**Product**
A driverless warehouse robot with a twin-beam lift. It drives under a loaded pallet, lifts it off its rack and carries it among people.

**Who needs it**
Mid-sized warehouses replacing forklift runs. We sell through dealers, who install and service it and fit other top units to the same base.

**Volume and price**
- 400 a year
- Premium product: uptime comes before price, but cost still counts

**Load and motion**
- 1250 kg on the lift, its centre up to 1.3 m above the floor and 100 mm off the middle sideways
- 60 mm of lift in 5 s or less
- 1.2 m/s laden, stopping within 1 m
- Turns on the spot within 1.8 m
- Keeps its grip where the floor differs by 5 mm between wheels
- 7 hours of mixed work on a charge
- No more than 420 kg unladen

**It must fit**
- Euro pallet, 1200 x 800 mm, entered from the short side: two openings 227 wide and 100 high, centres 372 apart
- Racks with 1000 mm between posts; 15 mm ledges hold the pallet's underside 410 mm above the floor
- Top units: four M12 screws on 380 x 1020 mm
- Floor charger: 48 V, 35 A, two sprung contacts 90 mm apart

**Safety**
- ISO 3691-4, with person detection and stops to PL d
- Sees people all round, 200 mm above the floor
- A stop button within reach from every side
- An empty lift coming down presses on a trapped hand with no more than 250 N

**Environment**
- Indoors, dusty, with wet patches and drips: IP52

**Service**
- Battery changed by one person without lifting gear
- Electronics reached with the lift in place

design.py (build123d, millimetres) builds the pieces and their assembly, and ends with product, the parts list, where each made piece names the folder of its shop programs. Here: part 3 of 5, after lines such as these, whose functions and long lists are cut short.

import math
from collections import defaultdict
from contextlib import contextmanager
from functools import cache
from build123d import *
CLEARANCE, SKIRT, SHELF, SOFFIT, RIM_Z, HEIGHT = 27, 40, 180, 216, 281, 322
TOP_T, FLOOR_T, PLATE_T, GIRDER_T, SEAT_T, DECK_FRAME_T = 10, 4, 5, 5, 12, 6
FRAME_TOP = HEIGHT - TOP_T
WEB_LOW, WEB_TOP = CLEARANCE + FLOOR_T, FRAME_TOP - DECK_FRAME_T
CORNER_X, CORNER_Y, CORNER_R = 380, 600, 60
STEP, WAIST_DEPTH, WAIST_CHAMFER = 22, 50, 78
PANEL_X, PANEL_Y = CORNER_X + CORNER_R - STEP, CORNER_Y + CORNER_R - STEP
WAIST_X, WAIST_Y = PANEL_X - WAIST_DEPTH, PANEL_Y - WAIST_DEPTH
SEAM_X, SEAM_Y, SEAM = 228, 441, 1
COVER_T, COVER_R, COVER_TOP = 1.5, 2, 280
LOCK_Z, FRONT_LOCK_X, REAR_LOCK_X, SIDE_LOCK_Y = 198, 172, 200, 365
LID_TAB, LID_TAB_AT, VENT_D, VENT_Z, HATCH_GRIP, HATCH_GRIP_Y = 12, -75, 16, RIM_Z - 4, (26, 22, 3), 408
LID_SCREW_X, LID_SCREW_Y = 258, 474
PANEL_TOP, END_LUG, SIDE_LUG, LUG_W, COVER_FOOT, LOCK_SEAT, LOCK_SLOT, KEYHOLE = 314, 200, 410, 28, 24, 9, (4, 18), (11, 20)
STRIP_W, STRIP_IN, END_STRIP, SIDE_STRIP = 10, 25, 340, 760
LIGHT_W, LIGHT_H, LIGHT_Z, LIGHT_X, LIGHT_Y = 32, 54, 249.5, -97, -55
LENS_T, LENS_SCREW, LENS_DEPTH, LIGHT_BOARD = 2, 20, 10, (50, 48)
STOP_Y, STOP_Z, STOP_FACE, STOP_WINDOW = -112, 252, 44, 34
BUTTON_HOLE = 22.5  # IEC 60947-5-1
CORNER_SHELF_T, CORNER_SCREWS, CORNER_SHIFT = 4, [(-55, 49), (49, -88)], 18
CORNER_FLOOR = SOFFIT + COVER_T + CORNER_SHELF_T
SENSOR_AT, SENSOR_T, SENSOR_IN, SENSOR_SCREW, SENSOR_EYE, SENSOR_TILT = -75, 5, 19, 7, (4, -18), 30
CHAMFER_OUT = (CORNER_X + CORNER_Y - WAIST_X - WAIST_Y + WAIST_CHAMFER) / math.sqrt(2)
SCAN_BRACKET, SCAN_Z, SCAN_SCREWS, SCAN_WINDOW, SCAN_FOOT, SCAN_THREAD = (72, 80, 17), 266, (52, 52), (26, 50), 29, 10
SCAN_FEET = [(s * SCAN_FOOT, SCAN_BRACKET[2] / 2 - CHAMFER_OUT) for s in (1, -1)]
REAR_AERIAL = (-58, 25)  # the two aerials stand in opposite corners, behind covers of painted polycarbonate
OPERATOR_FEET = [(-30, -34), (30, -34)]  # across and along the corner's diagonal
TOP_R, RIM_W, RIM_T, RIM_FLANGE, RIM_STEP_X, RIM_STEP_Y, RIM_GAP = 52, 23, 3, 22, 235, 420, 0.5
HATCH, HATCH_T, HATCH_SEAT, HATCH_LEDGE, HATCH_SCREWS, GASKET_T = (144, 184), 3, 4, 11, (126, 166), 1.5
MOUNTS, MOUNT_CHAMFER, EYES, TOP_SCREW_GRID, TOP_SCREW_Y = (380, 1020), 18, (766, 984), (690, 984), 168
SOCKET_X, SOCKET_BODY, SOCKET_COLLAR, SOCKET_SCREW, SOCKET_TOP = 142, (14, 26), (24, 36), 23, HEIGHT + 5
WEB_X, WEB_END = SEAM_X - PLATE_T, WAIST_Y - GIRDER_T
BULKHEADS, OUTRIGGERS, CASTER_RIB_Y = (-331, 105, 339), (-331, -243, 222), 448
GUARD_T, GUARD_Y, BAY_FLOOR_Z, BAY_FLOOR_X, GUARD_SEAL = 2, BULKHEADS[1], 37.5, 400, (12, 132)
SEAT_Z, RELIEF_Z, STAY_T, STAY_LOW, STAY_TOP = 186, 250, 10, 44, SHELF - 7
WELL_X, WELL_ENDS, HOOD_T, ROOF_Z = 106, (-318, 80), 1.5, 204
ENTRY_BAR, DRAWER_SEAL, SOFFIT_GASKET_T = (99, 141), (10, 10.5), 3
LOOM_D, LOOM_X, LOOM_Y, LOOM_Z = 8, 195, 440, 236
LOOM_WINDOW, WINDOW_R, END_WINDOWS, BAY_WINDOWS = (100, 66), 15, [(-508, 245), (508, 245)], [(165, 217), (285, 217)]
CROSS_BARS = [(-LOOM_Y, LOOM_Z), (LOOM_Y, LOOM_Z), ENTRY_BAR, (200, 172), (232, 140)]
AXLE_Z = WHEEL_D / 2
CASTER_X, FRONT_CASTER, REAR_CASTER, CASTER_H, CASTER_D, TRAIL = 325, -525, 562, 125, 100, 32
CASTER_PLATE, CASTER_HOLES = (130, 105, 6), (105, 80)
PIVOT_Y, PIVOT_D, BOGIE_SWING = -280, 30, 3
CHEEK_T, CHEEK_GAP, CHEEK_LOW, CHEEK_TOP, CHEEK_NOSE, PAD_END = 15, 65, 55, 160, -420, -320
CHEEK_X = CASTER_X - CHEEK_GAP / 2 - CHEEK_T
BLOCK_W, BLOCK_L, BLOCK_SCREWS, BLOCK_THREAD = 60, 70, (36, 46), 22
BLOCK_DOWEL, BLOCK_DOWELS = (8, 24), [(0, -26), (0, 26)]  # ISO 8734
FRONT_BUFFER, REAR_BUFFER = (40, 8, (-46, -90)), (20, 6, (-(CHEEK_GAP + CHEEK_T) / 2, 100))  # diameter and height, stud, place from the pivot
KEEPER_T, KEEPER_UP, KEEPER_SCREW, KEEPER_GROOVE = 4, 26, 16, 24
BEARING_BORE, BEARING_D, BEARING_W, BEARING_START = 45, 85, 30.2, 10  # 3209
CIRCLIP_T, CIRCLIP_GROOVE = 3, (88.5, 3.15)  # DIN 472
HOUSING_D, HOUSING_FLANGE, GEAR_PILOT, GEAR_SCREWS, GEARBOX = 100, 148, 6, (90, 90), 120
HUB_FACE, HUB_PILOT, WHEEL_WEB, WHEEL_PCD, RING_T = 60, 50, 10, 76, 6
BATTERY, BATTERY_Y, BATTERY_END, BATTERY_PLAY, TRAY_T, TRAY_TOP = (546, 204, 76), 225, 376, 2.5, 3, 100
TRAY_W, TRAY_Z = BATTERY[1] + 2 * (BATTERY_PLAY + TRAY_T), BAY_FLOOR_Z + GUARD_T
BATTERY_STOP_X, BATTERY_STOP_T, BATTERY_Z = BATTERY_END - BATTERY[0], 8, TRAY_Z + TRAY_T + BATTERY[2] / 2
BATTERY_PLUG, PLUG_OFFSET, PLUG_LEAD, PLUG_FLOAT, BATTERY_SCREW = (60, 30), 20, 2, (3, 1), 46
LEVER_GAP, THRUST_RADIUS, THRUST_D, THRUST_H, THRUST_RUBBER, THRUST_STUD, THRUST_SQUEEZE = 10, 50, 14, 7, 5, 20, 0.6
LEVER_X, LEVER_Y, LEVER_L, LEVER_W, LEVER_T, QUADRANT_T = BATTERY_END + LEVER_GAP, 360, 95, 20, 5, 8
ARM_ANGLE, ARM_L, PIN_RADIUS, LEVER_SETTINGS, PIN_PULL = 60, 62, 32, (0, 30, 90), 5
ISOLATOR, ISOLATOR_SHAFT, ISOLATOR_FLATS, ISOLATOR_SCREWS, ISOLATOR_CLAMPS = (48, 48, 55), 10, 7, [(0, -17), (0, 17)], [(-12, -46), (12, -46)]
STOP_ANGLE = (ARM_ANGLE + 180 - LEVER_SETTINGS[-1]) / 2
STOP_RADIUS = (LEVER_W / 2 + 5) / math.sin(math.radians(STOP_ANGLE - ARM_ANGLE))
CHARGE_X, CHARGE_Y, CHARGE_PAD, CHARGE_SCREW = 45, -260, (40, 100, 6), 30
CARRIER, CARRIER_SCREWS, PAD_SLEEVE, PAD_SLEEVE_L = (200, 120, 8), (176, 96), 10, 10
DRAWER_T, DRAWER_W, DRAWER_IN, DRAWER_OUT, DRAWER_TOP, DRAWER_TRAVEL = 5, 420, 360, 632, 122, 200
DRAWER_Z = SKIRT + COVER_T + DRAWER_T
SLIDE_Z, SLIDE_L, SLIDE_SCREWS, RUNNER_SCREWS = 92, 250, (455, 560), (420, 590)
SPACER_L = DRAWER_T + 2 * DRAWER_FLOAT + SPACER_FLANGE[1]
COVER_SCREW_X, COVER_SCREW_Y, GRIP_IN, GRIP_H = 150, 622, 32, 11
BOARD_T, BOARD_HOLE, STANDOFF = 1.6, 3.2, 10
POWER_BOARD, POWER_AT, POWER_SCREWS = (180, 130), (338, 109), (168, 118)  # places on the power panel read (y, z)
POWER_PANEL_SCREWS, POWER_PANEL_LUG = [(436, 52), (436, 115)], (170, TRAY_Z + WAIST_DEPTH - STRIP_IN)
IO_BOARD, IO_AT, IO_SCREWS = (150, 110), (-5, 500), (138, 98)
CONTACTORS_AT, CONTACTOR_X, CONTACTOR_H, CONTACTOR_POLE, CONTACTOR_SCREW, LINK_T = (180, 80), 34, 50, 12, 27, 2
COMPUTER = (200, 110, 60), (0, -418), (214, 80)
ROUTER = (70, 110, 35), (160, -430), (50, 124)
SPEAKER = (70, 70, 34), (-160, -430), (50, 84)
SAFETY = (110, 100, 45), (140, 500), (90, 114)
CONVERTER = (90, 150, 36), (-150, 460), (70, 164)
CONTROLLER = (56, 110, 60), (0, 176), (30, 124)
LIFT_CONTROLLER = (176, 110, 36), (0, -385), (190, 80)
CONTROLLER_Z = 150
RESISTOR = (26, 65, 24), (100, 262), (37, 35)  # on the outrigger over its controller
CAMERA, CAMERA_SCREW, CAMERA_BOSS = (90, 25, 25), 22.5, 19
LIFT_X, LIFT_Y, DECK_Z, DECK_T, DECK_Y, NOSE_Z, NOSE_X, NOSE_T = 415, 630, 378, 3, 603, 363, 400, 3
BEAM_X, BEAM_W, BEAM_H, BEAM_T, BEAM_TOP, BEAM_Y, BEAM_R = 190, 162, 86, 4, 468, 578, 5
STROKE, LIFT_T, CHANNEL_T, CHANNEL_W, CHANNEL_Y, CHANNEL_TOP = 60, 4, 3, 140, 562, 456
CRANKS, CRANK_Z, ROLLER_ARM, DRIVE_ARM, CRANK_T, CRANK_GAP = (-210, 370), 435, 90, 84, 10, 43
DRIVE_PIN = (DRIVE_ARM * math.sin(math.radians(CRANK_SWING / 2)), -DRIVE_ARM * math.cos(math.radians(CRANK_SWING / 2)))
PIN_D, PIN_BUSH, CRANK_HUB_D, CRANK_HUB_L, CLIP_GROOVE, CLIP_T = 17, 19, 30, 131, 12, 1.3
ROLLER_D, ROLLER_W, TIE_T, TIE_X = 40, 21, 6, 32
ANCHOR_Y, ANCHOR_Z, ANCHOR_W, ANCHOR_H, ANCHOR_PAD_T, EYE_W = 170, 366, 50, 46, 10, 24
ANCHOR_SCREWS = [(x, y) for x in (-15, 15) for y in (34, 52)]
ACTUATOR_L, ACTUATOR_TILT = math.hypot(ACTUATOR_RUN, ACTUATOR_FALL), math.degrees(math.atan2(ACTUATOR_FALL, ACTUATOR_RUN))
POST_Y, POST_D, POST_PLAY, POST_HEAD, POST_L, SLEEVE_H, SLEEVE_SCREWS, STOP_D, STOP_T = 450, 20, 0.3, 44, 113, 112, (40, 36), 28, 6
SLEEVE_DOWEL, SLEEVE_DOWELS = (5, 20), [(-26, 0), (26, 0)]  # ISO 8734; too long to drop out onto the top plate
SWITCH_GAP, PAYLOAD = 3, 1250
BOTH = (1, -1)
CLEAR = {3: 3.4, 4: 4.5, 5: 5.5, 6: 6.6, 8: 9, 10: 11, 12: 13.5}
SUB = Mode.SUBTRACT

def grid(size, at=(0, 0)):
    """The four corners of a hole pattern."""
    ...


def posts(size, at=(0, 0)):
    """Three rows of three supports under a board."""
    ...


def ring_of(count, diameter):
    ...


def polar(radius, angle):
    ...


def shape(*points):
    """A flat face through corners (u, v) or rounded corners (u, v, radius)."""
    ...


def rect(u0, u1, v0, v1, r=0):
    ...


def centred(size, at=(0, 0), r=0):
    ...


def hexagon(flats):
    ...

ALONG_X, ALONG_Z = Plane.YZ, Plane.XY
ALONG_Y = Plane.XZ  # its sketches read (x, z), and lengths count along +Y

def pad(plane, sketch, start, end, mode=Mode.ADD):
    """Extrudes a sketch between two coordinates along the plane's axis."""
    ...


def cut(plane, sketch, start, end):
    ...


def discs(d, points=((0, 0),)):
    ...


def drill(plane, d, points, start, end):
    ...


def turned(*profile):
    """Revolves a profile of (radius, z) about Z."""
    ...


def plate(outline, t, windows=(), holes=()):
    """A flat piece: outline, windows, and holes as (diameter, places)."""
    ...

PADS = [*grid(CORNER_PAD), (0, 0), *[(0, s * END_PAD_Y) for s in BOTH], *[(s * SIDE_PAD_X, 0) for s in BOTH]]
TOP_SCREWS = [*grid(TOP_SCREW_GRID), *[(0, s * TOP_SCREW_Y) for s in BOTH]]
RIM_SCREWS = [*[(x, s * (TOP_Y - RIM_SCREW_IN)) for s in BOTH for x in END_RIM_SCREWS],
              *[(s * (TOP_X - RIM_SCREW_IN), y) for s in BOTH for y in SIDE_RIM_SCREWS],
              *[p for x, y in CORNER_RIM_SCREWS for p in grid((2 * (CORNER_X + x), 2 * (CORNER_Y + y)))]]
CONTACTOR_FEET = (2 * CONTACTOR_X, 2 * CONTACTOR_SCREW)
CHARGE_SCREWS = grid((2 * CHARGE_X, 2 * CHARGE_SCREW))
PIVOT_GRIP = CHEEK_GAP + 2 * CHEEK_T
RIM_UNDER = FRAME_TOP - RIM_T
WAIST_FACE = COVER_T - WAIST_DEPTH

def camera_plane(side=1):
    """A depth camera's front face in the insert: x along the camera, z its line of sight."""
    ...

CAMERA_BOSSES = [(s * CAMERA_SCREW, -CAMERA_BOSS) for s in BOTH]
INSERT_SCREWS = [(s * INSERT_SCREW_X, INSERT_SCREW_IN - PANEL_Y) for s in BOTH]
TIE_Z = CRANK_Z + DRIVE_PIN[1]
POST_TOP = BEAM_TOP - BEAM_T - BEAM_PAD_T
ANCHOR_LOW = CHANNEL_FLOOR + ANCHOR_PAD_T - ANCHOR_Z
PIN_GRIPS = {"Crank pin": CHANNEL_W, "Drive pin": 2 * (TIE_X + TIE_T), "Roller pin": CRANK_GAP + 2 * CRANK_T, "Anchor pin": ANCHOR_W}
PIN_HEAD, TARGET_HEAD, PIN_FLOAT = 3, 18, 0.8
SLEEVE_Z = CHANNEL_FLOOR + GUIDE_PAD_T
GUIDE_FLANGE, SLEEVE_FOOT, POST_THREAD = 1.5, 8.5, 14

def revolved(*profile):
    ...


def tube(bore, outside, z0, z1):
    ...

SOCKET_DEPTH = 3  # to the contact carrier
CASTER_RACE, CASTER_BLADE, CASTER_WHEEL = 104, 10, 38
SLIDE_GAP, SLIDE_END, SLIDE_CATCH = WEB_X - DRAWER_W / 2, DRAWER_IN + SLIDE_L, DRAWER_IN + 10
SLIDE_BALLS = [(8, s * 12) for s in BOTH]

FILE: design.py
@cache
def make_slide_rail():
    """x counts inward from the web."""
    with BuildPart() as rail:
        pad(ALONG_Y, rect(0, SLIDE_GAP - 2, -18, 18, 2), DRAWER_IN, SLIDE_END)
        cut(ALONG_Y, rect(5, SLIDE_GAP, -12.05, 12.05), DRAWER_IN, SLIDE_END)
        cut(ALONG_Y, discs(4.1, SLIDE_BALLS), DRAWER_IN, SLIDE_END)
        cut(ALONG_Y, rect(2, 5, 5, 11), DRAWER_IN, SLIDE_CATCH + DRAWER_TRAVEL)
        drill(ALONG_X, 5, [(y, 0) for y in SLIDE_SCREWS], 0, 5)
    return rail.part


@cache
def make_slide_runner():
    with BuildPart() as runner:
        pad(ALONG_Y, rect(5.5, SLIDE_GAP, -12, 12), DRAWER_IN, SLIDE_END)
        pad(ALONG_Y, discs(4, SLIDE_BALLS), DRAWER_IN, SLIDE_END)
        pad(ALONG_Y, rect(2.1, 5.5, 5.5, 10.5), DRAWER_IN, SLIDE_CATCH)
        drill(ALONG_X, 5, [(y, 0) for y in RUNNER_SCREWS], 5.5, SLIDE_GAP)
    return runner.part


UP, DOWN, LEFT, RIGHT, BACK, FRONT = (0, 0, 1), (0, 0, -1), (1, 0, 0), (-1, 0, 0), (0, 1, 0), (0, -1, 0)
# Sockets of the cased units: plug, and place on the face that it leaves by
SOCKETS = {
    COMPUTER: {"left camera": ("USB-A", (88, 45), FRONT), "right camera": ("USB-A", (-88, 45), FRONT), "supply": ("Micro-Fit 2x2", (-80, -35), UP),
               "network": ("RJ45", (50, 0), UP), "router": ("Micro-Fit 2x1", (80, 40), UP), "audio": ("JST XH 2", (-85, 40), UP)},
    ROUTER: {"computer": ("RJ45", (-20, 12), UP), "scanner": ("RJ45", (-20, -38), UP), "safety": ("RJ45", (14, 30), UP),
             "supply": ("Micro-Fit 2x1", (-20, 44), UP), "aerial": ("SMA", (-20, -14), UP), "rear aerial": ("SMA", (18, -14), UP)},
    SPEAKER: {"audio": ("JST XH 2", (26, 28), UP)},
    SAFETY: {"front scanner": ("pluggable 3.81 4", (38, -30), UP), "rear scanner": ("pluggable 3.81 4", (-40, 14), UP), "router": ("RJ45", (12, -30), UP),
             "scanner network": ("RJ45", (-40, -10), UP), "board": ("Micro-Fit 2x5", (-10, 38), UP),
             "left drive": ("Micro-Fit 2x2", (-12, -36), UP), "right drive": ("Micro-Fit 2x7", (-40, -36), UP),
             "left encoder": ("Micro-Fit 2x4", (26, 12), UP), "right encoder": ("Micro-Fit 2x4", (-10, 2), UP)},
    CONVERTER: {"in": ("Mini-Fit 2x1", (25, -25), UP), "out": ("Mini-Fit 2x3", (25, 45), UP)},
    CONTROLLER: {"motor": ("Mega-Fit 2x3", (0, -40), UP), "encoder": ("Micro-Fit 2x4", (0, -14), UP), "supply": ("XT90", (0, 12), UP),
                 "control": ("Micro-Fit 2x2", (-19, 42), UP), "bus": ("Micro-Fit 2x2", (19, 42), UP), "resistor": ("Mega-Fit 2x1", (0, 38), UP)},
    RESISTOR: {},
    LIFT_CONTROLLER: {"left actuator": ("Mini-Fit 2x3", (70, 22), BACK), "right actuator": ("Mini-Fit 2x3", (-70, 22), BACK),
                      "supply": ("Mega-Fit 2x1", (-35, 22), BACK), "signals": ("Micro-Fit 2x2", (35, 22), BACK),
                      "switches": ("Micro-Fit 2x6", (0, 22), BACK), "panel": ("Micro-Fit 2x6", (0, 20), FRONT)},
}
MOUTH = {"USB": (13, 6), "RJ45": (12, 9), "SMA": (5, 5), "XT90": (21.4, 10.6), "JST": (8, 6), "pluggable": (16.4, 9), "Micro": (3, 7.2), "Mini": (4.2, 10), "Mega": (5.7, 13)}


def socket_place(unit, name):
    _, (u, v), out = SOCKETS[unit][name]
    return (u, v, unit[0][2]) if out == UP else (u, out[1] * unit[0][1] / 2, v)


@cache
def make_unit(unit):
    """A cased unit on a flange with four screw holes."""
    size, _, spacing = unit
    with BuildPart() as case:
        pad(ALONG_Z, centred(size, r=4), 0, size[2])
        pad(ALONG_Z, centred([max(a, b + 12) for a, b in zip(size, spacing)], r=4), 0, 3)
        drill(ALONG_Z, CLEAR[4], grid(spacing), 0, 3)
        for name, (plug, _, out) in SOCKETS[unit].items():
            wide, high = MOUTH[plug.replace("-", " ").split()[0]]
            wide = wide * int(plug[-1]) + 1.6 if "Fit" in plug else wide
            cut(Plane(socket_place(unit, name), LEFT, out), centred((wide, high)), -SOCKET_DEPTH, 0)
        if unit is SPEAKER:
            with Locations((0, 0, size[2] - 5)):
                Cone(8, 28, 10, mode=SUB)
        if unit in (COMPUTER, CONVERTER):
            cut(ALONG_Z, Sketch([centred((4, size[1]), (x, 0)) for x in range(-36, 8, 8)]), size[2] - 10, size[2])
    return case.part


@cache
def make_contactor():
    poles = [(s * CONTACTOR_POLE, 0) for s in BOTH]
    with BuildPart() as relay:
        pad(ALONG_Z, discs(42), 0, CONTACTOR_H - 5)
        pad(ALONG_Z, centred((24, 2 * CONTACTOR_SCREW + 12), r=6), 0, 3)
        pad(ALONG_Z, discs(14, poles), CONTACTOR_H - 5, CONTACTOR_H)
        drill(ALONG_Z, 6, poles, CONTACTOR_H - 12, CONTACTOR_H)
        drill(ALONG_Z, CLEAR[4], [(0, s * CONTACTOR_SCREW) for s in BOTH], 0, 3)
    return relay.part


MODULE_LOW = WEB_TOP - 12
# Mouth, its depth, and the contacts' size and places: Mega-Fit 2 x 1 at 5.7 pitch, and Micro-Fit 2 x 4 at 3 pitch
POWER_MOUTH = (7.7, 13.1), 11, 2.4, [(0, s * 2.85) for s in BOTH]
SIGNAL_MOUTH = (7.3, 13.3), 6, 1.2, [(s * 1.5, 3 * k - 4.5) for s in BOTH for k in range(4)]


@cache
def make_module_socket():
    return feed_through(*POWER_MOUTH)


@cache
def make_signal_socket():
    return feed_through(*SIGNAL_MOUTH)


def feed_through(mouth, depth, contact, places):
    """Its mouth stands higher than water can in the lift's base."""
    with BuildPart() as socket:
        pad(ALONG_Z, centred(SOCKET_BODY, r=1), MODULE_LOW, SOCKET_TOP)
        pad(ALONG_Z, centred((SOCKET_BODY[0], 2 * SOCKET_SCREW + 10), r=1), FRAME_TOP, FRAME_TOP + 3)
        pad(ALONG_Z, centred(SOCKET_COLLAR, r=3), FRAME_TOP, HEIGHT - HATCH_SEAT)
        drill(ALONG_Z, CLEAR[3], [(0, s * SOCKET_SCREW) for s in BOTH], FRAME_TOP, FRAME_TOP + 3)
        for z in (MODULE_LOW, SOCKET_TOP - depth):
            cut(ALONG_Z, centred(mouth), z, z + depth)
            drill(ALONG_Z, contact, places, z - 3, z + depth + 3)
    return socket.part


SCANNER_BACK, SCANNER_PORT = SCAN_BRACKET[2] - CHAMFER_OUT, 12


@cache
def make_scanner():
    """It hangs hood down and looks along +Y; the scan plane lies 200 above the floor."""
    low, top = CORNER_FLOOR + 2, 303
    with BuildPart() as scanner:
        turned((0, 177), (50, 177, 2), (50, 194, 25), (39, 214), (39, low), (52, low), (52, top, 3), (0, top))
        pad(ALONG_Z, shape((-49, -15), (-35, SCANNER_BACK, 3), (35, SCANNER_BACK, 3), (49, -15)), low, top - 3)
        pad(ALONG_Z, rect(-33, 33, SCANNER_BACK, -37, 2), SHELF + 3, low)  # its back stands beside the hood, in the blind sector
        drill(ALONG_Y, 5, grid(SCAN_SCREWS, (0, SCAN_Z)), SCANNER_BACK, SCANNER_BACK + 10)
        drill(ALONG_Y, 12.5, [(0, SCAN_Z + s * SCANNER_PORT) for s in BOTH], SCANNER_BACK, SCANNER_BACK + SOCKET_DEPTH)
    return scanner.part


@cache
def make_camera():
    with BuildPart() as camera:
        pad(ALONG_Z, centred(CAMERA, r=12), -CAMERA[2], 0)
        drill(ALONG_Z, 8, [(x, 0) for x in (-30, -15, 4, 30)], -1, 0)
        drill(ALONG_Z, 3, [(s * CAMERA_SCREW, 0) for s in BOTH], -CAMERA[2], 5 - CAMERA[2])
        cut(ALONG_Z, centred((9, 3.4), r=1.5), -CAMERA[2], 7 - CAMERA[2])
    return camera.part


@cache
def make_floor_sensor():
    """Its snout looks down and outward between cover and rim, at the floor 150 beyond the rim."""
    inner, outer = (Vector(SENSOR_EYE) + Vector(polar(s * 6, SENSOR_TILT)) for s in (-1, 1))
    with BuildPart() as sensor:
        pad(ALONG_Z, rect(-11, 11, -SENSOR_IN - 5, 10, 2), 0, SENSOR_T)
        pad(ALONG_X, shape((inner.X, 0), (inner.X, inner.Y), (outer.X, outer.Y), (outer.X, 0)), -7, 7)
        drill(ALONG_Z, CLEAR[3], [(s * SENSOR_SCREW, -SENSOR_IN) for s in BOTH], 0, SENSOR_T)
        drill(Plane((0, *SENSOR_EYE), LEFT, (0, *polar(1, SENSOR_TILT + 90))), 5, [(0, 0)], 0, 1)
    return sensor.part


@cache
def make_status_strip(length):
    with BuildPart() as strip:
        pad(ALONG_Z, centred((length, STRIP_W), r=1), SOFFIT - 3, SOFFIT + COVER_T)
        pad(ALONG_Z, centred((length + 8, STRIP_W + 8), r=1), SOFFIT + COVER_T, SOFFIT + 8)
        cut(ALONG_Z, centred((8, 5), (length / 2 - 5, 0)), SOFFIT + 8 - SOCKET_DEPTH, SOFFIT + 8)
    return strip.part


BUTTON_DEPTH = 36


@cache
def make_stop_button():
    """Its knob is fluted, to be twisted free."""
    with BuildPart() as button:
        turned((0, -BUTTON_DEPTH), (9.5, -BUTTON_DEPTH), (9.5, -14), (11, -14), (11, 0), (14, 0), (14, 8), (10, 9), (10, 15), (16, 17, 1), (16, 28, 4), (0, 30))
        drill(ALONG_Z, 8, ring_of(8, 37), 14, 30)
    return button.part


@cache
def make_push_button():
    return revolved((0, -BUTTON_DEPTH), (9.5, -BUTTON_DEPTH), (9.5, -14), (11, -14), (11, 0), (13.5, 0), (13.5, 2), (9, 5, 8), (0, 6))


@cache
def make_button_nut():
    return tube(22, 28, -6, 0)


@cache
def make_stop_plate(wide, high):
    return plate(centred((wide, high), r=8), 1, holes=[(BUTTON_HOLE, [(0, 0)])])


def barbed(r, length):
    """A shank that snaps in behind the lift's panel."""
    return (0, -length), (r - 0.2, -length), (r - 0.2, -NOSE_T - 3), (r + 0.3, -NOSE_T), (r, -NOSE_T), (r, 0)


@cache
def make_panel_lamp():
    return revolved(*barbed(3.5, 20), (7, 0), (6.5, 2), (3, 2), (2.5, 1), (0, 1))


@cache
def make_service_socket():
    return revolved(*barbed(3.5, 20), (5, 0), (5, 7), (3, 7), (3, 1), (0, 1))


@cache
def make_blanking_plug():
    return revolved(*barbed(8, 7), (10, 0), (9.5, 1.2), (0, 1.2))


@cache
def make_hatch_lock():
    with BuildPart() as lock:
        turned((0, -7), (2.5, -7), (2.5, 0), (13, 0), (13, 4, 1.5), (9.5, 4), (9.5, 3), (9, 3), (9, 5, 1), (0, 5))
        cut(ALONG_Z, centred((2, 18)), 2.5, 5)
    return lock.part


@cache
def make_drawer_lock():
    """A cup whose shank snaps in behind the cover."""
    r = LOCK_SEAT / 2 - 0.1
    return revolved((3.03, -4), (r - 0.3, -4), (r + 0.5, -COVER_T), (r, -COVER_T), (r, 0), (13, 0), (13, 4, 1.5), (9.5, 4), (9.5, 1), (3.03, 1))


@cache
def make_drawer_lock_stud():
    """Its cross pin lies behind the end beam, across the keyhole."""
    pin = -COVER_T - GIRDER_T - 1.55
    with BuildPart() as stud:
        turned((0, pin - 4), (2, pin - 4), (3, pin - 2.5), (3, -5), (3.6, -5), (3.6, -4.05), (3, -4.05), (3, 1), (9, 1), (9, 5, 1), (0, 5))
        pad(ALONG_X, discs(3, [(0, pin)]), -8.7, 8.7)
        cut(ALONG_Z, centred((2, 18)), 2.5, 5)
    return stud.part


OPERATOR_FACE, OPERATOR_Z, OPERATOR_H, KEY_X, KEY_WAFER = 22, 37, 58, 13, (10, 12)


@cache
def make_operator_panel():
    """Power, resume and stop buttons, and the barrel of the mode key."""
    with BuildPart() as panel:
        pad(ALONG_Z, shape((-40, -22), (40, -22), (51, 0), (51, OPERATOR_FACE, 2), (-51, OPERATOR_FACE, 2), (-51, 0)), 0, OPERATOR_H)
        pad(ALONG_Z, rect(-38, 38, -42, 0, 4), 0, 3)
        drill(ALONG_Z, CLEAR[4], OPERATOR_FEET, 0, 3)
        pad(ALONG_Y, discs(19, [(x, OPERATOR_Z) for x in (-36, -KEY_X, KEY_X, 36)]), OPERATOR_FACE, OPERATOR_FACE + 5)
        cut(ALONG_Y, centred((13, 7.2), (0, OPERATOR_Z)), -22, -16)
        cut(ALONG_Y, centred((3, 8), (KEY_X, OPERATOR_Z)), OPERATOR_FACE - 15, OPERATOR_FACE + 5)
        pad(ALONG_Y, centred((3, 0.8), (KEY_X, OPERATOR_Z + 4)), *KEY_WAFER)
    return panel.part


@cache
def make_mode_key():
    start = OPERATOR_FACE + 5
    with BuildPart() as key:
        pad(ALONG_X, shape((start - 20, -4), (start + 14, -4), (start + 18, -11, 4), (start + 42, -11, 8), (start + 42, 11, 8), (start + 18, 11, 4), (start + 14, 4), (start - 20, 4)), -1.5, 1.5)
        pad(ALONG_X, shape((start + 37, 4), (start + 62, -30), (start + 65, -28), (start + 40, 6)), -9, 9)
        cut(ALONG_Y, centred((3, 0.8), (0, 4)), *KEY_WAFER)
    return key.part


@cache
def make_aerial():
    with BuildPart() as aerial:
        pad(ALONG_Z, rect(-38, 38, -42, 24, 6), 0, 3)
        turned((0, 3), (22, 3), (19, OPERATOR_H, 8), (0, OPERATOR_H))
        drill(ALONG_Z, CLEAR[4], OPERATOR_FEET, 0, 3)
    return aerial.part

@cache
def make_rear_aerial():
    return revolved((0, -CORNER_SHELF_T), (2.5, -CORNER_SHELF_T), (2.5, 0), (8, 0), (8, 16), (6, 20), (5, OPERATOR_H, 4), (0, OPERATOR_H))


ACTUATOR_MOTOR = (-205, 53)


@cache
def make_actuator():
    """Rear eye at the origin, gear case, outer tube along -Y, and the motor over it."""
    end, high = ACTUATOR_MOTOR
    with BuildPart() as case:
        pad(ALONG_X, shape((-24, -16), (16, -16, 15), (16, 16, 15), (-24, 16)), -EYE_W / 2, EYE_W / 2)
        pad(ALONG_Y, rect(-29, 29, -28, high + 30, 22), -82, -24)
        pad(ALONG_Y, centred((44, 44), r=14), -290, -82)
        pad(ALONG_Y, centred((48, 46), r=15), -302, -290)
        pad(ALONG_Y, discs(55, [(0, high)]), end, -82)
        drill(ALONG_Y, 30.1, [(0, 0)], -302, -170)
        drill(ALONG_Y, 36.1, [(0, 0)], -195 - STROKE, -165)
        drill(ALONG_X, PIN_D, [(0, 0)], -EYE_W / 2, EYE_W / 2)
    return case.part


@cache
def make_actuator_rod():
    """It only pushes: its eye is slotted for the whole stroke, so a beam that meets a hand on the way down rests on it, and isn't pulled."""
    eye = lambda d: centred((STROKE + d, d), (-ACTUATOR_L - STROKE / 2, 0), d / 2)
    with BuildPart() as rod:
        pad(ALONG_Y, discs(30), -ACTUATOR_L, -190)
        pad(ALONG_Y, discs(36), -190, -170)
        pad(ALONG_X, eye(34), 0.5 - CRANK_GAP / 2, CRANK_GAP / 2 - 0.5)
        cut(ALONG_X, eye(PIN_D), -CRANK_GAP, CRANK_GAP)
    return rod.part


SWITCH_L, SWITCH_FACE = 45, TIE_X + TIE_T + TARGET_HEAD + SWITCH_GAP


@cache
def make_end_switch():
    return revolved((0, 0), (6, 0, 0.5), (6, SWITCH_L - 5), (4, SWITCH_L), (0, SWITCH_L))


@cache
def make_switch_nut():
    return plate(hexagon(17), 4, holes=[(12, [(0, 0)])])


@cache
def make_grommet():
    with BuildPart() as grommet:
        pad(ALONG_Z, centred(LOOM_WINDOW, r=WINDOW_R), -PLATE_T - 1, 0)
        pad(ALONG_Z, centred([v + 8 for v in LOOM_WINDOW], r=WINDOW_R + 4), 0, 2)
        cut(ALONG_Z, centred([v - 4 for v in LOOM_WINDOW], r=WINDOW_R - 2), -PLATE_T - 1, 2)
    return grommet.part


TIE_MOUNT_H, ROD_MOUNT_H = 5, 10


def saddle(top):
    """A bridge along Y that a cable tie passes under."""
    pad(ALONG_X, rect(-5, 5, top - 5, top, 1), -4, 4)
    cut(ALONG_X, rect(-2.7, 2.7, top - 3.5, top - 1.5), -4, 4)


@cache
def make_tie_mount():
    with BuildPart() as mount:
        pad(ALONG_Z, centred((16, 19), r=2), 0, 1.5)
        saddle(TIE_MOUNT_H)
    return mount.part


@cache
def make_rod_tie_mount():
    with BuildPart() as mount:
        pad(ALONG_X, shape((-6, -3, 1), (6, -3, 1), (6, 6, 2), (-6, 6, 2)), -4, 4)
        drill(ALONG_X, LOOM_D, [(0, 0)], -4, 4)
        cut(ALONG_X, rect(-3.6, 3.6, -4, 0), -4, 4)
        saddle(ROD_MOUNT_H)
    return mount.part


# ======== Where each copy sits, in the order of assembly
where, screw_kinds, bodies, joins, order = defaultdict(list), {}, defaultdict(list, frame=[]), [], []
bench, named = [order], {}
SIDES, ENDS = {"left": 1, "right": -1}, {"front": -1, "rear": 1}
CORNERS = {"front left": (1, -1), "rear left": (1, 1), "rear right": (-1, 1), "front right": (-1, -1)}
FACES = {"front": Pos(0, -PANEL_Y) * Rot(0, 0, 180), "left": Pos(PANEL_X, 0) * Rot(0, 0, -90), "rear": Pos(0, PANEL_Y), "right": Pos(-PANEL_X, 0) * Rot(0, 0, 90)}


def at(origin, z=UP, x=None):
    return Plane(origin, x or (BACK if z[0] else LEFT), z).location


def lengthwise(s, x, t, y=0, z=0):
    """A plate that is drawn as (y, z) and stands from x to x + t on side s."""
    return at((min(s * x, s * (x + t)), y, z), LEFT, BACK)


def crosswise(s, x, y, t, z=0):
    """A plate that is drawn as (x, z), runs outward from x on side s and stands from y to y + t."""
    return at((s * x, y + t * (s > 0), z), (0, -s, 0), (s, 0, 0))


def level(sx, sy, x, y, z, t):
    """A level plate, turned over where that mirrors it."""
    return at((sx * x, sy * y, z + t * (sx * sy < 0)), (0, 0, sx * sy), (sx, 0, 0))


def way_of(place, way):
    return tuple(round(v, 5) for v in (place * Pos(way)).position - place.position)


def copy(name, place, body="frame"):
    where[name].append(place)
    bodies[body].append(f"{name}-{len(where[name])}")
    return bodies[body][-1]


def step(copies, way, travel):
    moves = {"path": way} if isinstance(way, list) else {"from": way, "travel": travel}
    bench[-1].append({"put": copies, **(moves if bench[-1] else {})})
    return copies


def fit(name, place, way=UP, travel=300, body="frame", join=None, to=()):
    """Puts one copy on, and joins it to others."""
    new = step([copy(name, place, body)], way, travel)[0]
    joins.extend([new, other, join] for other in to)
    return new


def weld(name, place, way, *to, travel=300, body="frame"):
    return fit(name, place, way, travel, body, "weld", to)


def screws(kind, d, length, face, points, body="frame", then=()):
    """Screws whose heads bear on a face; its z points away from the work."""
    name = f"{kind} screw {'' if kind == 'Tapping' else 'M'}{d}x{length}"
    screw_kinds[name] = kind, d, length
    way = [way_of(face, (0, 0, length + 5)), *then] if then else way_of(face, UP)
    return step([copy(name, face * Pos(*p), body) for p in points], way, length + 5)


@contextmanager
def aside(name, way=UP, travel=400):
    """What is fitted inside is built on the bench first, and put on as one."""
    bench.append([])
    yield
    order.append({"group": name, "steps": bench.pop()})
    step(["@" + name], way, travel)


def build_frame():
    """MIG welded in a jig from cut and tapped plates, then powder coated."""
    floor = fit("Floor", Pos(0, 0, CLEARANCE))
    stop = weld("Battery stop", lengthwise(1, BATTERY_STOP_X - BATTERY_STOP_T, BATTERY_STOP_T, BATTERY_Y, BATTERY_Z), UP, floor)
    hoods = [weld(name, Pos(), UP, floor) for name in ("Motor hood", "Opposite motor hood")]  # stitched, with sealer in seams and corners
    walls = [weld("Bulkhead", crosswise(1, 0, y, PLATE_T), UP, floor) for y in BULKHEADS]
    webs = {1: weld("Web", lengthwise(1, WEB_X, PLATE_T), LEFT, floor, hoods[0], *walls)}
    tray = weld("Battery tray", Pos(0, BATTERY_Y), LEFT, stop, webs[1], travel=600)
    walls.append(weld("Cross beam", crosswise(1, 0, OUTRIGGERS[1], PLATE_T), RIGHT, webs[1]))
    webs[-1] = weld("Web", lengthwise(-1, WEB_X, PLATE_T), RIGHT, floor, hoods[1], *walls)
    weld("Lever bracket", lengthwise(1, LEVER_X - QUADRANT_T, QUADRANT_T, LEVER_Y, BATTERY_Z), BACK, tray)
    weld("Panel lug", lengthwise(-1, WEB_X, PLATE_T, POWER_PANEL_LUG[0], TRAY_Z + WAIST_DEPTH), RIGHT, webs[-1])
    bars = [weld("Cross bar", at((0, y, z), LEFT), UP, *webs.values()) for y, z in CROSS_BARS]
    girders, bays = {}, {}
    for s, web in webs.items():
        out = (s, 0, 0)
        weld("Loom bar", at((s * LOOM_X, 0, LOOM_Z + LOOM_D), BACK), BACK, *bars[:2], travel=1100)
        seat = weld("Pivot seat", level(s, 1, CASTER_X, PIVOT_Y, SEAT_Z, SEAT_T), out, web)
        ribs = [weld("Outrigger" if y < 0 else "Bay outrigger", crosswise(s, SEAM_X, y, PLATE_T), out, web, *[seat] * (y < 0)) for y in OUTRIGGERS]
        rear = weld("Caster seat", level(s, 1, CASTER_X, REAR_CASTER, CASTER_H, SEAT_T), out, web)
        ribs.append(weld("Caster rib", crosswise(s, SEAM_X, CASTER_RIB_Y, PLATE_T), out, web, rear))
        gusset = weld("Caster gusset", diagonal_of(s, 1) * at((0, -CHAMFER_OUT, 0), FRONT), out, rear)
        guard = weld("Wheel guard", crosswise(s, 0, GUARD_Y, GUARD_T), out, web)
        bays[s] = web, guard, rear
        girders[s] = weld("Side girder", Rot(0, 0, 90 - 90 * s), out, seat, gusset, guard, *ribs)
        walls += ribs[:-1]
    ends = [weld("End beam", crosswise(1, 0, min(s * WEB_END, s * WAIST_Y), GIRDER_T), (0, s, 0), *webs.values(), *girders.values()) for s in BOTH]
    for corner, (sx, sy) in CORNERS.items():
        shelf = weld("Corner shelf" if sx == sy else "Scanner shelf", level(sx, sy, CORNER_X, CORNER_Y, SOFFIT + COVER_T, CORNER_SHELF_T), UP, girders[sx])
        weld("Stop bracket", lengthwise(sx, CORNER_X + STOP_FACE - CORNER_SHELF_T, CORNER_SHELF_T, sy * (CORNER_Y + STOP_Y)), UP, shelf)
        weld("Skirt stay", crosswise(sx, 0, sy * SEAM_Y - STAY_T / 2, STAY_T), [(0, -sy * 20, 0), (0, 0, -250)], girders[sx])
        weld("End stay", level(sx, sy, SEAM_X, WEB_END, (STAY_LOW + STAY_TOP) / 2, 0), (0, sy, 0), webs[sx])
        weld("Rear roof" if sy > 0 else "Front roof", level(sx, sy, 0, 0, ROOF_Z, HOOD_T), UP, webs[sx], girders[sx])
    for s, bay in bays.items():
        weld("Bay floor", Pos(s * (SEAM_X + BAY_FLOOR_X) / 2, 0), DOWN, *bay)
    for (side, face), wall in zip(FACES.items(), (ends[1], girders[1], ends[0], girders[-1])):
        for x, _ in lugs_of(side):
            weld("Panel lug", face * Pos(x, 0, SOFFIT + COVER_T), UP, wall)
    with aside("deck frame"):
        deck = fit("Deck frame", Pos(0, 0, WEB_TOP))
        for x, y in grid(MOUNTS):
            weld("Mount boss", Pos(x, y, WEB_TOP - SEAT_T), DOWN, deck)
    joins.extend([deck, other, "weld"] for other in (*webs.values(), *girders.values(), *ends, *walls))


def caster_of(sx, sy):
    return sx * CASTER_X, REAR_CASTER if sy > 0 else FRONT_CASTER


def fit_caster(corner, carrier):
    sx, sy = CORNERS[corner]
    place = Pos(caster_of(sx, sy))
    hubs = [place * at((s * (CASTER_BLADE + 1) / 2, TRAIL, CASTER_D / 2), (s, 0, 0)) for s in BOTH]
    named[corner, "tyres"] = [copy("Caster tyre", hub, f"{corner} caster wheels") for hub in hubs]
    step([copy("Caster plate", place, carrier), copy("Caster fork", place, f"{corner} caster fork"),
          *[copy("Caster wheel", hub, f"{corner} caster wheels") for hub in hubs], *named[corner, "tyres"]], DOWN, 150)
    screws("Cap", 10, 16 if sy > 0 else 20, place * at((0, 0, CASTER_H - CASTER_PLATE[2]), DOWN), grid(CASTER_HOLES), carrier)


def axle_of(s):
    return at((s * CHEEK_X, 0, AXLE_Z), (s, 0, 0), FRONT)


def build_bogie(side, s):
    arm, wheel, rotor, out, inward, axle = f"{side} bogie", f"{side} drive wheel", f"{side} rotor", (s, 0, 0), (-s, 0, 0), axle_of(s)
    pivot = Pos(s * CASTER_X, PIVOT_Y, AXLE_Z)
    buffers = [fit(name, Pos(s * (CASTER_X + x), PIVOT_Y + y, SEAT_Z), DOWN, 200) for name, (_, _, (x, y)) in (("Buffer", REAR_BUFFER), ("Front buffer", FRONT_BUFFER))]
    with aside(arm, DOWN):
        cheek = fit("Inner cheek", lengthwise(s, CHEEK_X, CHEEK_T), body=arm)
        web = weld("Bogie web", crosswise(1, s * CASTER_X, PAD_END - 25, SEAT_T), out, cheek, body=arm)
        outer = weld("Outer cheek", lengthwise(s, CHEEK_X + CHEEK_T + CHEEK_GAP, CHEEK_T), out, web, body=arm)
        nose = weld("Caster pad", Pos(s * CASTER_X, FRONT_CASTER, CASTER_H), UP, cheek, outer, web, body=arm)
        named[side, "bogie stops"] = list(zip((cheek, nose), buffers))
        with aside(f"{side} pivot block"):
            block = fit("Pivot block", pivot)
            for e in BOTH:
                fit("Pivot bush", pivot * at((e * BLOCK_W / 2, 0, 0), (e, 0, 0)), (e, 0, 0), 40, join="press", to=[block])
            for x, y in BLOCK_DOWELS:
                fit("Block dowel", Pos(s * CASTER_X + x, PIVOT_Y + y, SEAT_Z), UP, 30, join="press", to=[block])
        fit("Pivot pin", at((s * CHEEK_X, PIVOT_Y, AXLE_Z), out), out, 150, arm)
        fit("Keeper", lengthwise(s, CHEEK_X + PIVOT_GRIP, KEEPER_T, PIVOT_Y, AXLE_Z), UP, 100, arm)
        screws("Cap", 6, 16, at((s * (CHEEK_X + PIVOT_GRIP + KEEPER_T), PIVOT_Y, AXLE_Z + KEEPER_UP), out, BACK), [(e * KEEPER_SCREW, 0) for e in BOTH], arm)
        with aside(f"{side} hub", out):
            housing = fit("Bearing housing", axle, body=arm)
            rings = step([copy("Bearing outer", axle, arm), copy("Bearing inner", axle, wheel)], inward, 60)
            joins.append([rings[0], housing, "press"])
            fit("Circlip", axle * Pos(0, 0, BEARING_START - CIRCLIP_T), inward, 30, arm, "snap", [housing])
            fit("Wheel hub", axle, out, 100, wheel, "press", rings[1:])
            fit("Lock nut", axle, inward, 40, wheel)
        with aside(f"{side} gearmotor", inward):
            parts = {name: copy(name, axle, body) for name, body in (("Gearbox case", arm), ("Gearbox output", wheel), ("Gearbox input", rotor), ("Motor stator", arm),
                                                                     ("Motor rotor", rotor), ("Motor brake", arm), ("Motor encoder", arm))}
            named.update({(side, name): part for name, part in parts.items()})
            step(list(parts.values()), UP, 0)
            fit("Shaft key", axle, FRONT, 12, wheel)
        screws("Cap", 10, 40, axle * Pos(0, 0, CHEEK_T + 10), grid(GEAR_SCREWS), arm)
        fit_caster(f"front {side}", arm)
    screws("Cap", 10, 30, Pos(s * CASTER_X, PIVOT_Y, SEAT_Z + SEAT_T), grid(BLOCK_SCREWS))
    named[side, "tyre"] = step([copy("Drive tyre", axle, wheel), copy("Wheel centre", axle, wheel)], out, 150)[0]
    fit("Wheel ring", axle * Pos(0, 0, HUB_FACE + WHEEL_WEB), out, 120, wheel)
    screws("Cap", 8, 30, axle * Pos(0, 0, HUB_FACE + WHEEL_WEB + RING_T), ring_of(6, WHEEL_PCD), wheel)
    fit_caster(f"rear {side}", "frame")


def fit_unit(name, unit, face, body="frame", side=1):
    place = face * Pos(unit[1])
    named[unit, side] = fit(name, place, way_of(face, UP), body=body), place
    screws("Cap", 4, 8, place * Pos(0, 0, 3), grid(unit[2]), body)


def fit_board(name, face, pattern, body="frame"):
    step([copy("Standoff", face * Pos(*p), body) for p in posts(pattern)], way_of(face, UP), 250)
    fit(name, face * Pos(0, 0, STANDOFF), way_of(face, UP), body=body)
    screws("Button", 3, 6, face * Pos(0, 0, STANDOFF + BOARD_T), posts(pattern), body)


POWER_FACE, CONTACTOR_FACE = (at((-SEAM_X - PLATE_T, *place), RIGHT) for place in (POWER_AT, CONTACTORS_AT))
QUADRANT = at((LEVER_X, LEVER_Y, BATTERY_Z), LEFT)
BATTERY_SOCKET = Pos(BATTERY_STOP_X, BATTERY_Y + PLUG_OFFSET, BATTERY_Z)


def build_supply():
    with aside("charging pads", [(0, 0, 90), (0, -500, 0)]):
        fit("Pad carrier", Pos(0, CHARGE_Y, WEB_LOW))
        for s in BOTH:
            fit("Charging pad", Pos(s * CHARGE_X, CHARGE_Y, WEB_LOW - CHARGE_PAD[2]), DOWN, 30)
        step([copy("Pad sleeve", Pos(x, CHARGE_Y + y, WEB_LOW)) for x, y in CHARGE_SCREWS], UP, 30)
        named["pad screws"] = screws("Cap", 6, 16, Pos(0, CHARGE_Y, WEB_LOW + PAD_SLEEVE_L), CHARGE_SCREWS)
    screws("Cap", 4, 12, Pos(0, CHARGE_Y, WEB_LOW + CARRIER[2]), grid(CARRIER_SCREWS))
    fit("Battery socket", BATTERY_SOCKET, RIGHT)
    back, ears = BATTERY_SOCKET * at((-BATTERY_STOP_T, 0, 0), RIGHT), [(s * BATTERY_SCREW, 0) for s in BOTH]
    step([copy("Pad sleeve", back * Pos(*p)) for p in ears], RIGHT, 300)
    screws("Cap", 6, 16, back * Pos(0, 0, PAD_SLEEVE_L), ears)
    step([copy("Isolator", QUADRANT), copy("Isolator shaft", QUADRANT, "battery lever")], [(-45, 0, 0), (0, 0, 300)], 0)
    screws("Countersunk", 4, 16, QUADRANT, ISOLATOR_SCREWS)
    with aside("power panel", [(-135, 0, 0), (0, -9.5, 0), (-200, 0, 0)]):
        fit("Power panel", lengthwise(-1, SEAM_X, PLATE_T))
        fit_board("Power board", POWER_FACE, POWER_SCREWS)
        for s in BOTH:
            fit("Contactor", CONTACTOR_FACE * Pos(s * CONTACTOR_X, 0), RIGHT)
        screws("Cap", 4, 8, CONTACTOR_FACE * Pos(0, 0, 3), grid(CONTACTOR_FEET))
        poles = CONTACTOR_FACE * Pos(0, 0, CONTACTOR_H)
        fit("Contactor link", poles, RIGHT)
        screws("Cap", 6, 10, poles * Pos(0, 0, LINK_T), [(s * (CONTACTOR_X - CONTACTOR_POLE), 0) for s in BOTH])
        named["pole screws"] = screws("Cap", 6, 10, poles, [(s * (CONTACTOR_X + CONTACTOR_POLE), 0) for s in BOTH])
    screws("Cap", 5, 10, at((-SEAM_X - PLATE_T, 0, 0), RIGHT), [(y, -z) for y, z in POWER_PANEL_SCREWS], then=[(-50, 0, 0), (-200, -25, 0)])
    screws("Cap", 4, 10, at((-SEAM_X - PLATE_T, *POWER_PANEL_LUG), RIGHT), [(0, 0)])
    for s in BOTH:
        fit_unit("Motor controller", CONTROLLER, at((s * SEAM_X, 0, CONTROLLER_Z), (s, 0, 0), (0, 0, -s)), side=s)
        seat = at((s * (SEAM_X + RESISTOR[1][0]), OUTRIGGERS[2] + PLATE_T, RESISTOR[1][1]), BACK)
        named[RESISTOR, s] = fit("Brake resistor", seat, [(0, 40, 0), (0, 0, 150)]), seat
        screws("Cap", 4, 8, seat * Pos(0, 0, 3), grid(RESISTOR[2]), then=[(0, 0, 150)])


def build_drawer(end, e):
    body = f"{end} drawer"
    fit("Drawer seal", Pos(0, e * WEB_END, WEB_LOW) * Rot(0, 0, 90 + 90 * e), (0, e, 0), 100, join="glue", to=["Floor-1"])
    for s in BOTH:
        place = at((s * WEB_X, 0, SLIDE_Z), (0, 0, -s * e), (-s, 0, 0))
        named[end, "slide"] = step([copy("Slide runner", place, body), copy("Slide rail", place)], (0, e, 0), 300)
        screws("Button", 5, 10, at((s * SEAM_X, 0, SLIDE_Z), (s, 0, 0), BACK), [(e * y, 0) for y in SLIDE_SCREWS])
    with aside(body, (0, e, 0)):
        fit(body.capitalize(), Pos(), body=body)
        tray = Pos(0, 0, DRAWER_Z)
        if e > 0:
            fit_unit("Safety controller", SAFETY, tray, body)
            fit_unit("Converter", CONVERTER, tray, body)
            fit_board("Interface board", tray * Pos(IO_AT), IO_SCREWS, body)
        else:
            for name, unit in (("Computer", COMPUTER), ("Router", ROUTER), ("Speaker", SPEAKER)):
                fit_unit(name, unit, tray, body)
            with aside("cameras"):
                fit("Camera insert", Pos(0, -PANEL_Y), body=body)
                for s in BOTH:
                    view = Pos(0, -PANEL_Y) * camera_plane(s).location
                    fit("Camera", view, way_of(view, DOWN), 40, body)
                    fit("Camera bracket", view * Pos(0, 0, -CAMERA[2] - 2), way_of(view, DOWN), 40, body)
                    back = view * at((0, 0, -CAMERA[2] - 2), DOWN, RIGHT)
                    screws("Button", 3, 6, back, [(k * CAMERA_SCREW, 0) for k in BOTH], body)
                    screws("Tapping", 2.9, 9.5, back, CAMERA_BOSSES, body)
            screws("Cap", 4, 10, tray * Pos(0, 0, 5), INSERT_SCREWS, body)
    places, away, runner = [(e * y, 0) for y in RUNNER_SCREWS], [(0, 0, 40), (0, e * 300, 0)], at((-DRAWER_W / 2, 0, SLIDE_Z), LEFT, BACK)
    screws("Button", 5, 12, at((DRAWER_W / 2 - DRAWER_T, 0, SLIDE_Z), RIGHT, BACK), places, body, away)
    step([copy("Drawer spacer", runner * Pos(*p), body) for p in places], [(SPACER_L, 0, 0), *away], 0)
    screws("Button", 5, 20, runner * Pos(0, 0, SPACER_L), places, body, away)


def fit_button(name, face, wall, legend=None, rise=-100):
    """A 22 mm button, clamped in its panel by a ring nut."""
    out = way_of(face, UP)
    if legend:
        fit(legend, face, out, 60)
    button = fit(name, face * Pos(0, 0, 1 if legend else 0), out, 80)
    fit("Button nut", face * Pos(0, 0, -wall), [tuple(-(BUTTON_DEPTH + 1) * v for v in out), (0, 0, rise)])
    return button


def diagonal_of(sx, sy):
    """A corner's centre, with y pointing out along its diagonal."""
    return at((sx * CORNER_X, sy * CORNER_Y, 0), UP, (sy, -sx, 0))


def operator_seat(sx, sy):
    return diagonal_of(sx, sy) * Pos(0, 0, CORNER_FLOOR)


def fit_controls(corner, sx, sy):
    if sx == sy:
        named[corner, "fitting"] = fit("Operator panel" if sx > 0 else "Aerial", operator_seat(sx, sy), (sx, sy, 0), 200)
        screws("Cap", 4, 8, operator_seat(sx, sy) * Pos(0, 0, 3), OPERATOR_FEET)
    if sx == sy == 1:
        fit("Rear aerial", Pos(CORNER_X, CORNER_Y) * Pos(*REAR_AERIAL, CORNER_FLOOR), UP, 100)
    stop = at((sx * (CORNER_X + STOP_FACE), sy * (CORNER_Y + STOP_Y), STOP_Z), (sx, 0, 0), BACK)
    named[corner, "stop"] = fit_button("Stop button", stop, CORNER_SHELF_T, "Stop plate", 150)


def build_top():
    with aside("top plate"):
        top = fit("Top plate", Pos(0, 0, FRAME_TOP))
        for sx, sy in CORNERS.values():
            fit("Rim corner" if sx == sy else "Scanner rim corner", Pos(sx * CORNER_X, sy * CORNER_Y) * Rot(0, 0, 90 - 90 * sy), DOWN, 60)
        for side, face in FACES.items():
            fit("Side rim" if side in SIDES else "End rim", face * Pos(0, TOP_R - CORNER_R), DOWN, 60)
        screws("Button", 4, 8, at((0, 0, RIM_UNDER), DOWN), RIM_SCREWS)
        for corner, (sx, sy) in CORNERS.items():
            for which, (x, y), across in (("end", (SENSOR_AT, CORNER_R), (sy, 0, 0)), ("side", (CORNER_R, SENSOR_AT), (0, -sx, 0))):
                seat = at((sx * (CORNER_X + x), sy * (CORNER_Y + y), RIM_UNDER - SENSOR_T), UP, across)
                named[corner, which, "sensor"] = fit("Floor sensor", seat, DOWN, 60), seat
                screws("Button", 3, 12, seat * at((0, -SENSOR_IN, 0), DOWN), [(s * SENSOR_SCREW, 0) for s in BOTH])
    screws("Countersunk", 6, 16, Pos(0, 0, HEIGHT), TOP_SCREWS)
    screws("Set", 10, 10, Pos(0, 0, HEIGHT), grid(EYES))  # they plug the threads that this module leaves free
    for p in PADS:
        fit("Deck pad", Pos(*p, HEIGHT), UP, 20, join="glue", to=[top])
    for side, s in SIDES.items():
        fit("Hatch gasket", Pos(s * BEAM_X, 0, HEIGHT - HATCH_SEAT), UP, 20, join="glue", to=[top])
        fit("Socket gasket", Pos(s * SOCKET_X, 0, HEIGHT - HATCH_SEAT), UP, 20, join="glue", to=[named[side, "socket"]])
        fit("Deck hatch", Pos(s * BEAM_X, 0, HEIGHT - HATCH_T) * Rot(0, 0, 90 - 90 * s), UP, 20)
        screws("Countersunk", 3, 8, Pos(s * BEAM_X, 0, HEIGHT), grid(HATCH_SCREWS))


def build_upper_corner(corner, sx, sy):
    """Scanner and cover go in under the rim, so they also come out with deck and lift in place."""
    centre, diagonal = Pos(sx * CORNER_X, sy * CORNER_Y), diagonal_of(sx, sy)
    if sx != sy:
        with aside(f"{corner} scanner", [way_of(diagonal, (0, SCAN_BRACKET[2], 0)), (0, 0, -24), way_of(diagonal, (0, 150, 0))]):
            back = diagonal * at((0, SCANNER_BACK, SCAN_Z), FRONT)
            named[corner, "scanner"] = fit("Scanner", diagonal)
            fit("Scanner bracket", back, way_of(back, UP), 40)
            screws("Countersunk", 5, 25, back * Pos(0, 0, SCAN_BRACKET[2]), grid(SCAN_SCREWS))
        screws("Button", 5, 12, diagonal * at((0, 0, SOFFIT + COVER_T), DOWN, RIGHT), SCAN_FEET, then=[(0, 0, -45), (sx * 150, sy * 150, 0)])
    with aside(f"{corner} upper corner", [(sx * CORNER_SHIFT, 0, 0), (sx * 150, sy * 150, 0)]):
        cover = fit("Scanner corner" if sx != sy else "Operator corner" if sx > 0 else "Upper corner", centre * Rot(0, 0, 90 - 90 * sy))
        for which, spot, out in (("end", (sx * LIGHT_X, sy * CORNER_R), (0, sy, 0)), ("side", (sx * CORNER_R, sy * LIGHT_Y), (sx, 0, 0))):
            across, inward = (-out[1], out[0], 0), tuple(-v for v in out)
            face = centre * at((*spot, LIGHT_Z), out, across) * Pos(0, 0, -COVER_T)
            fit("Signal lens", face, inward, 30, join="glue", to=[cover])
            named[corner, which, "light"] = fit("Light board", face * Pos(0, 0, -LENS_DEPTH - BOARD_T), inward, 20)
            screws("Tapping", 2.9, 9.5, face * at((0, 0, -LENS_DEPTH - BOARD_T), DOWN), [(s * LENS_SCREW, 0) for s in BOTH])
    screws("Button", 4, 6, centre * at((0, 0, SOFFIT), DOWN), [(sx * x, -sy * y) for x, y in CORNER_SCREWS])
    if sx == sy == 1:
        fit("Mode key", operator_seat(sx, sy) * Pos(KEY_X, 0, OPERATOR_Z), (sx, sy, 0), 60, join="snap", to=[named[corner, "fitting"]])


def lugs_of(side):
    return [(s * (SIDE_LUG if side in SIDES else END_LUG), 0) for s in BOTH]


def build_upper_panel(side, face):
    with aside(f"{side} upper panel", [(0, 0, RIM_Z - PANEL_TOP - 1), way_of(face, (0, 100, 0))]):
        panel = fit("Side panel" if side in SIDES else f"{side.capitalize()} panel", face)
        named[side, "strip"] = fit("Side status strip" if side in SIDES else "End status strip", face * Pos(0, -STRIP_IN), UP, 120, join="glue", to=[panel])
        for s in BOTH * (side in ENDS):
            fit("Soffit gasket", face * level(s, 1, SEAM_X, 0, SOFFIT + COVER_T, SOFFIT_GASKET_T), UP, 120, join="glue", to=[panel])
        if side == "rear":
            fit("Breather", face * at((0, -COVER_T, VENT_Z), FRONT), FRONT, 60, join="glue", to=[panel])
    screws("Button", 4, 6, face * at((0, -STRIP_IN, SOFFIT), DOWN), lugs_of(side))


def build_lower_corner(corner, sx, sy):
    with aside(f"{corner} lower corner", [(0, 0, -4), (sx * 180, sy * 180, 0)]):
        lid = fit("Corner lid" if sx == sy else "Scanner lid", Pos(sx * CORNER_X, sy * CORNER_Y) * Rot(0, 0, 90 - 90 * sy))
        weld("Lower corner", level(sx, sy, CORNER_X, CORNER_Y, (SKIRT + SHELF) / 2, 0), DOWN, lid)  # TIG, ground flush
    screws("Button", 5, 8, at((sx * LID_SCREW_X, sy * (WAIST_Y + COVER_T), LOCK_Z), (0, sy, 0)), [(0, 0)])
    screws("Button", 5, 8, at((sx * (WAIST_X + COVER_T), sy * LID_SCREW_Y, LOCK_Z), (sx, 0, 0)), [(0, 0)])


def fit_battery():
    fit("Battery", Pos(BATTERY_STOP_X, BATTERY_Y, BATTERY_Z), LEFT, 650)
    named["lever stop"] = screws("Cap", 6, 8, QUADRANT, [polar(STOP_RADIUS, STOP_ANGLE)])[0]
    with aside("battery lever", LEFT, 100):
        fit("Battery lever", QUADRANT, body="battery lever")
        tip = QUADRANT * Pos(-THRUST_RADIUS, 0, -LEVER_GAP - THRUST_SQUEEZE)
        step([copy(name, tip, "battery lever") for name in ("Thrust stud", "Thrust pad")], RIGHT, 40)
        fit("Thrust nut", QUADRANT * Pos(-THRUST_RADIUS, 0, LEVER_T), LEFT, 40, "battery lever")
    screws("Button", 5, 8, QUADRANT * Pos(0, 0, LEVER_T), [(0, 0)], "battery lever")
    seat = QUADRANT * Pos(*polar(PIN_RADIUS, ARM_ANGLE), LEVER_T)
    named["lock pin"] = step([copy("Lock pin", seat, "lock pin"), copy("Lock pin body", seat, "battery lever")], LEFT, 100), seat


def build_lower_covers():
    for side, s in SIDES.items():
        with aside(f"{side} hatch", (s, 0, 0), 150):
            hatch = fit("Side hatch", FACES[side])
            fit("Guard gasket", lengthwise(s, PANEL_X - COVER_T - GASKET_T, GASKET_T, GUARD_Y + GUARD_T / 2, (SKIRT + SHELF) / 2), (-s, 0, 0), 80, join="glue", to=[hatch])
            for e in BOTH:
                fit("Hatch grip", FACES[side] * at((e * HATCH_GRIP_Y, WAIST_FACE, LOCK_Z), BACK), (s, 0, 0), 80, join="glue", to=[hatch])
        step([copy("Hatch lock", FACES[side] * at((e * SIDE_LOCK_Y, WAIST_FACE, LOCK_Z), BACK)) for e in BOTH], (s, 0, 0), 100)
    for end, e in ENDS.items():
        body, out = f"{end} drawer", (0, e, 0)
        cover = named[end, "cover"] = fit(f"{end.capitalize()} cover", FACES[end], out, 150, body)
        screws("Button", 4, 6, at((0, e * COVER_SCREW_Y, SKIRT), DOWN), [(s * COVER_SCREW_X, 0) for s in BOTH], body)
        for side, s in SIDES.items():
            spot = (s * (REAR_LOCK_X if e > 0 else FRONT_LOCK_X), e * (WAIST_Y + COVER_T), LOCK_Z)
            lock = step([copy("Drawer lock", at(spot, out), body), copy("Drawer lock stud", at(spot, out), f"{end} {side} lock stud")], out, 100)
            order[-1]["turn"] = {"at": spot, "axis": out, "angle": 90}
            joins.append([lock[0], cover, "snap"])
            named[end, side, "lock"] = lock, spot


def fit_pin(name, s, y, z, body):
    """A link pin goes in from the inboard side of a beam and takes its clip outboard."""
    place = at((s * (BEAM_X - PIN_GRIPS[name] / 2), y, z), (s, 0, 0), DOWN)
    pin = fit(name, place, (-s, 0, 0), PIN_GRIPS[name] + 10, body)
    fit("Pin clip", place * Pos(0, 0, PIN_GRIPS[name] + PIN_FLOAT), UP, 25, body, "snap", [pin])


def build_linkage(side, s):
    cranks, middle = [f"{side} front crank", f"{side} rear crank"], Pos(s * BEAM_X, 0)
    anchor = middle * Pos(0, ANCHOR_Y, ANCHOR_Z)
    with aside(f"{side} linkage"):
        fit("Actuator anchor", anchor)
        place = anchor * Rot(ACTUATOR_TILT, 0, 0)
        named[side, "actuator"] = step([copy("Actuator", place, f"{side} actuator"), copy("Actuator rod", place, f"{side} actuator rod")], UP, 100)
        fit_pin("Anchor pin", s, ANCHOR_Y, ANCHOR_Z, "frame")
        for crank, y in zip(cranks, CRANKS):
            with aside(crank):
                hub = fit("Crank hub", middle * at((0, y, CRANK_Z), LEFT), body=crank)
                arms = [weld("Crank plate", middle * lengthwise(e, CRANK_GAP / 2, CRANK_T, y, CRANK_Z), (e, 0, 0), hub, body=crank) for e in BOTH]
                for e, arm in zip(BOTH, arms):
                    fit("Crank bush", middle * at((e * CRANK_HUB_L / 2, y, CRANK_Z), (e, 0, 0)), (e, 0, 0), 30, crank, "press", [hub])
                    fit("Drive bush", middle * lengthwise(e, CRANK_GAP / 2, CRANK_T, y + DRIVE_PIN[0], TIE_Z), (e, 0, 0), 20, crank, "press", [arm])
                with aside(f"{crank} shoe", UP, 100):
                    fit("Roller shoe", middle * Pos(0, y - ROLLER_ARM, CRANK_Z), body=f"{side} beam")
                    for e in BOTH:
                        fit("Roller", middle * lengthwise(e, 0.1, ROLLER_W, y - ROLLER_ARM, CRANK_Z), (e, 0, 0), 60, crank)
                fit_pin("Roller pin", s, y - ROLLER_ARM, CRANK_Z, crank)
        for e in BOTH:
            place = middle * lengthwise(e, TIE_X, TIE_T, sum(CRANKS) / 2 + DRIVE_PIN[0], TIE_Z)
            with aside(f"{side} {'outer' if e == s else 'inner'} tie bar", (e, 0, 0), 80):
                bar = fit("Tie bar", place, body=f"{side} tie bars")
                for k in BOTH:
                    fit("Tie bush", place * Pos(k * (CRANKS[1] - CRANKS[0]) / 2, 0), LEFT, 20, f"{side} tie bars", "press", [bar])
        for crank, y in zip(cranks, CRANKS):
            fit_pin("Drive pin", s, y + DRIVE_PIN[0], TIE_Z, crank)
    screws("Cap", 8, 55, anchor * Pos(0, 0, ANCHOR_LOW + ANCHOR_H), ANCHOR_SCREWS)
    for y in CRANKS:
        fit_pin("Crank pin", s, y, CRANK_Z, "frame")

def build_guides(side, s):
    for end, e in (("rear", 1), ("front", -1)):
        foot, beam = Pos(s * BEAM_X, e * POST_Y), f"{side} beam"
        for p in SLEEVE_DOWELS:
            fit("Sleeve dowel", foot * Pos(*p, SLEEVE_Z + SLEEVE_FOOT - 1 - SLEEVE_DOWEL[1] / 2), join="press", to=[named[s, e, "guide pad"]])
        with aside(f"{side} {end} guide"):
            sleeve = fit("Guide sleeve", foot * Pos(0, 0, SLEEVE_Z))
            bush = fit("Guide bush", foot * Pos(0, 0, SLEEVE_Z + SLEEVE_H), UP, 60, join="press", to=[sleeve])
            post = fit("Guide post", foot * Pos(0, 0, POST_TOP), body=beam)
            washer = fit("Stop washer", foot * Pos(0, 0, POST_TOP - POST_L - STOP_T), DOWN, 40, beam)
            screws("Cap", 6, 16, foot * at((0, 0, POST_TOP - POST_L - STOP_T), DOWN), [(0, 0)], beam)
        screws("Cap", 5, 16, foot * Pos(0, 0, SLEEVE_Z + SLEEVE_FOOT), grid(SLEEVE_SCREWS))
        named[side, "stops"] = [post, bush], [washer, sleeve]
